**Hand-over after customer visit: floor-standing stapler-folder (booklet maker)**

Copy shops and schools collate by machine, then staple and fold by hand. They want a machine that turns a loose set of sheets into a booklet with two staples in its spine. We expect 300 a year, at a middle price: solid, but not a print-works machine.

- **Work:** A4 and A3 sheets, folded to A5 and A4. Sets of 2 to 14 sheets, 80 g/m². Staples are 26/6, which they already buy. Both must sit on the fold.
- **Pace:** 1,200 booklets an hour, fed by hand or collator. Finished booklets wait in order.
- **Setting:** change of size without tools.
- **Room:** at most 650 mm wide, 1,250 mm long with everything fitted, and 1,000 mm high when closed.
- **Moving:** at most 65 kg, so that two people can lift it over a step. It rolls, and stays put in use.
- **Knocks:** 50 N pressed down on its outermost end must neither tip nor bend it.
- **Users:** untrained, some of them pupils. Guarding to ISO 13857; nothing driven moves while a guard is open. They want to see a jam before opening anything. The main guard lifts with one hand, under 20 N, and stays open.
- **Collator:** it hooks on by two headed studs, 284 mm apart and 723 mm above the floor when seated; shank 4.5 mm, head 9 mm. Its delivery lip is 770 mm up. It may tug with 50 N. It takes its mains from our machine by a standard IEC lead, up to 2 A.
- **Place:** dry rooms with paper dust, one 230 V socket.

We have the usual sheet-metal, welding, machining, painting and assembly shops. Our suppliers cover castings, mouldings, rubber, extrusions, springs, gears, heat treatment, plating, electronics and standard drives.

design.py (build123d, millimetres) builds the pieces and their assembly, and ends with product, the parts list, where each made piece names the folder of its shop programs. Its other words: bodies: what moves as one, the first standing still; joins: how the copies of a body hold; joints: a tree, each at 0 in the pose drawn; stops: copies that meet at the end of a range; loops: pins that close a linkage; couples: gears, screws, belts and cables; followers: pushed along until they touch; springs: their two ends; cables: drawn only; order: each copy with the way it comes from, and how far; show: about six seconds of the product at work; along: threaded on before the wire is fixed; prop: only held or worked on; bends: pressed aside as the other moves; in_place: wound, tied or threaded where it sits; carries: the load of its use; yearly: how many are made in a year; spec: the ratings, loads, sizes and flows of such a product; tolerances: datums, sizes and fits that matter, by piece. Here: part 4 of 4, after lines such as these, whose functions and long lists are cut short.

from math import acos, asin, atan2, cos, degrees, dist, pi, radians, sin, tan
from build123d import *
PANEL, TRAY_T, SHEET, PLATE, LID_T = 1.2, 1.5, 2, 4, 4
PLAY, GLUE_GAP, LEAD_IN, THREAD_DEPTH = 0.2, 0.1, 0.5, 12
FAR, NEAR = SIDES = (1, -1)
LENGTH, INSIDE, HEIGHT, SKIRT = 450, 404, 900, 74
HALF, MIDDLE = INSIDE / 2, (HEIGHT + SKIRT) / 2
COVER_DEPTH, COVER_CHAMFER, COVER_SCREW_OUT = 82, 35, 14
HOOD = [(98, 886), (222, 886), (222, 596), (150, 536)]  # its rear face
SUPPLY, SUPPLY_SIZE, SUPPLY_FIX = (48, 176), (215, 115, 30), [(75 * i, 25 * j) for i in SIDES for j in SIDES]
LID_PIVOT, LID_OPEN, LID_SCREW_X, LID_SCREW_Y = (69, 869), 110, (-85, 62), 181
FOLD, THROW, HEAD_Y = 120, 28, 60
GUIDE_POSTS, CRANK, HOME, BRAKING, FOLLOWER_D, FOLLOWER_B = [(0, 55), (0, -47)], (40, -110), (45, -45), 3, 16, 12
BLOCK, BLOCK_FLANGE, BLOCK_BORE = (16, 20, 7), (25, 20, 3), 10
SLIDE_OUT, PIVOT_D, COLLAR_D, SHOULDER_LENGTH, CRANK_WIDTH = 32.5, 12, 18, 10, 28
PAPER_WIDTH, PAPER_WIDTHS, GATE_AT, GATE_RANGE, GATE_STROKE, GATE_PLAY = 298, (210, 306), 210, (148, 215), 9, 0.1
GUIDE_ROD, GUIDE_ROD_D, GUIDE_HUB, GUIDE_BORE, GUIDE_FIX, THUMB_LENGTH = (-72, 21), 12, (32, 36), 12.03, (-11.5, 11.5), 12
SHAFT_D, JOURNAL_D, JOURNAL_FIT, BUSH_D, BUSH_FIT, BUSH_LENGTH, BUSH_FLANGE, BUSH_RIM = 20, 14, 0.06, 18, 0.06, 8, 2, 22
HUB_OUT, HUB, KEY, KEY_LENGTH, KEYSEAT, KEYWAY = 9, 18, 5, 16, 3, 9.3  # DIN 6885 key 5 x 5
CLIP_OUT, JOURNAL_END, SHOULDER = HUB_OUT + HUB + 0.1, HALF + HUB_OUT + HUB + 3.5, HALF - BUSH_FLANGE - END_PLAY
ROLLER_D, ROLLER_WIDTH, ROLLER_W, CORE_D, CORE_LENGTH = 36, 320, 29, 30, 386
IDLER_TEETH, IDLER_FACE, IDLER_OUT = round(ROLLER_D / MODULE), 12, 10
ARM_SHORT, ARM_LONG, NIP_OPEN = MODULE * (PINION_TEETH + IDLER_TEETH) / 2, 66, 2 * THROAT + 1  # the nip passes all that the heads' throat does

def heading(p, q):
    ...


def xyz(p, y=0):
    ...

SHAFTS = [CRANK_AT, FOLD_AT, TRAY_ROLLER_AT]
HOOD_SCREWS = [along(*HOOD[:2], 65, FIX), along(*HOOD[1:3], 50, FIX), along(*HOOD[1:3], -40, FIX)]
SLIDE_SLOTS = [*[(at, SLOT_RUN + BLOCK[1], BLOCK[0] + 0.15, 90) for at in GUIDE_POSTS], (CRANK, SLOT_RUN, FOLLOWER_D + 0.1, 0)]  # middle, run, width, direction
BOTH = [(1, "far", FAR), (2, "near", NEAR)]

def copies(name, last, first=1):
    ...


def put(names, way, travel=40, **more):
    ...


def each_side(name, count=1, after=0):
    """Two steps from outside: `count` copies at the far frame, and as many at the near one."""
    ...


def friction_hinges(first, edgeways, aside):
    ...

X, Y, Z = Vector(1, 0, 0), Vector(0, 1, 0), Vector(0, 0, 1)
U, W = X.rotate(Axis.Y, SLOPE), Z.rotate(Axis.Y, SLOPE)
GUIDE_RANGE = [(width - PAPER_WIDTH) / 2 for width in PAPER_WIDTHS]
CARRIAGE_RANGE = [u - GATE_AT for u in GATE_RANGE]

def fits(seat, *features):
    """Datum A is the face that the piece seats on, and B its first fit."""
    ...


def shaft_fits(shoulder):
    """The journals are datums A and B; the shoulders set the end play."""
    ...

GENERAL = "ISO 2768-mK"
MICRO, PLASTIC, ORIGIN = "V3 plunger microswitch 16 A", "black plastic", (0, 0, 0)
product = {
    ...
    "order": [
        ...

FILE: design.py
        *each_side("Spring post", after=2), *each_side("Tie screw"), *each_side("Nip spring"),
        # Panels, lid and covers
        put("@sockets", -X, 100), {"put": ["@upper panel"], "path": [-X * 3, -Z * 30, -X * 100]}, put(copies("Panel screw", 8), -X), put("Link socket-1", -Y),
        put("@lid", Z, 150, turn={"at": xyz(LID_PIVOT), "axis": Y, "angle": 60}),
        *friction_hinges(1, Z, -Z), put("@flap", X.rotate(Axis.Y, 20), 80), *friction_hinges(3, U, X),
        put("Hood-1", X.rotate(Axis.Y, -heading(HOOD[3], HOOD[2])), 200), *each_side("Hood screw", len(HOOD_SCREWS)),
        put("@earthed cover", Y, 100), put("@near cover", -Y, 100), put(copies("Cover screw", 4), -X), put(copies("Shoulder screw", 4), X),
        put("Booklets-1", -Y, INSIDE),
    ],
    "show": [
        {"move": {"lid": LID_OPEN}, "seconds": 1},
        {"move": {"far guide": GUIDE_RANGE[0], "near guide": GUIDE_RANGE[0], "carriage": CARRIAGE_RANGE[0]}, "seconds": 0.5},
        {"move": {"far guide": 0, "near guide": 0, "carriage": 0}, "seconds": 0.5},
        {"move": {"lid": 0}, "seconds": 1},
        {"move": {"yoke motor": -540}, "seconds": 0.6, "steady": True},
        {"move": {"gate": -GATE_STROKE}, "seconds": 0.2},
        {"move": {"yoke motor": -1080, "fold motor": 540}, "seconds": 0.6, "steady": True},
        {"move": {"fold motor": 1080}, "seconds": 0.6, "steady": True},
        {"move": {"gate": 0}, "seconds": 0.2},
        {"move": {"tray motor": 270, "far wheel": -24, "near wheel": -24}, "seconds": 0.5, "steady": True},
    ],

    "carries": [{"on": ["Tray-1"], "newtons": 50}],
    "spec": {
        "volts": 230, "watts": 300, "size": [None, INSIDE + 2 * (SHEET + COVER_DEPTH), HEIGHT],
        # The stapling stroke; the two staples resist only in its last 8 mm
        "work": [{"drive": "yoke motor", "by": "motor", "out": "yoke", "travel": THROW, "newtons": 400, "rated": 5000}],
        "loads": [{"on": "Staple beam-1", "newtons": 800, "way": W}, {"on": "Anvil bar-1", "newtons": 800, "way": -W}],  # clinching 16 sheets
    },

    "tolerances": {
        **{f"{name.title()} frame": fits(xyz(SUPPLY), *[(xyz(p, side * SHEET / 2), "H7") for p in SHAFTS]) for _, name, side in BOTH},
        **{name: fits((0, 11, HUB / 2), (ORIGIN, size)) for name, size in (("Crank", "H9"), ("Crank gear", "H7"))},
        **{name: fits((0, 11, -face / 2), (ORIGIN, "H7")) for name, face in (("Pinion", HUB), ("Idler gear", IDLER_FACE))},
        "Shaft": shaft_fits(SHOULDER), "Fold shaft": shaft_fits(SHOULDER), "Pressure shaft": shaft_fits(SHOULDER + BUSH_FLANGE + PLAY),
        **{name: {"general": GENERAL, "datums": [(5, end, 0)], "features": [{"at": (5, -end, 0), "place": 0.3}]}
           for name, end in (("Anvil bar", HALF), ("Head rail", HALF), ("Staple beam", HALF + SLIDE_OUT), ("Knife bar", HALF + SLIDE_OUT))},
        "Bush": fits((10, 0, 0), (((BUSH_D + BUSH_FIT) / 2, 0, SHEET), "h8"), (ORIGIN, "H7")),
        "Roller arm": fits((0, 20, PLATE / 2), (ORIGIN, "H7"), ((0, -ARM_SHORT, 0), "H7")),
        "Roller sleeve": {"general": GENERAL, "datums": [(CORE_D / 2, 0, 0)], "features": [{"at": (ROLLER_D / 2, 0, 0), "size": [-0.05, 0.05], "position": 0.05}]},
        **{name: fits((4, 0, 0), (((PIVOT_D - 0.1) / 2, 0, SHEET), "h8")) for name in ("Shoulder bush", "Hinge bush")},
        "Gear post": fits((4, 0, 0), *[(((PIVOT_D - 0.1) / 2, 0, z), "h8") for z in (SHEET, IDLER_OUT)]),
        "Guide hub": fits((0, 10, 0), ((GUIDE_BORE / 2, 0, 5), "H7")),
        "Guide post": fits((6, 0, 0), (((BLOCK_BORE - 0.06) / 2, 0, SLIDE_OUT), "h8")),
        "Slide block": {"general": GENERAL, "datums": [(8, 0, 0), (BLOCK_BORE / 2, 0, 5)], "features": [{"at": (side * BLOCK[0] / 2, 0, 6), "place": 0.04} for side in SIDES]},
        "Slide plate": {"general": GENERAL, "datums": [(15, 0, PLATE / 2), (SLIDE_SLOTS[0][2] / 2, GUIDE_POSTS[0][1], 0)],
                        "features": [{"at": (u + side * width / 2, w, 0), "place": 0.03} for (u, w), _, width, _ in SLIDE_SLOTS[:2] for side in SIDES]},
    },
}
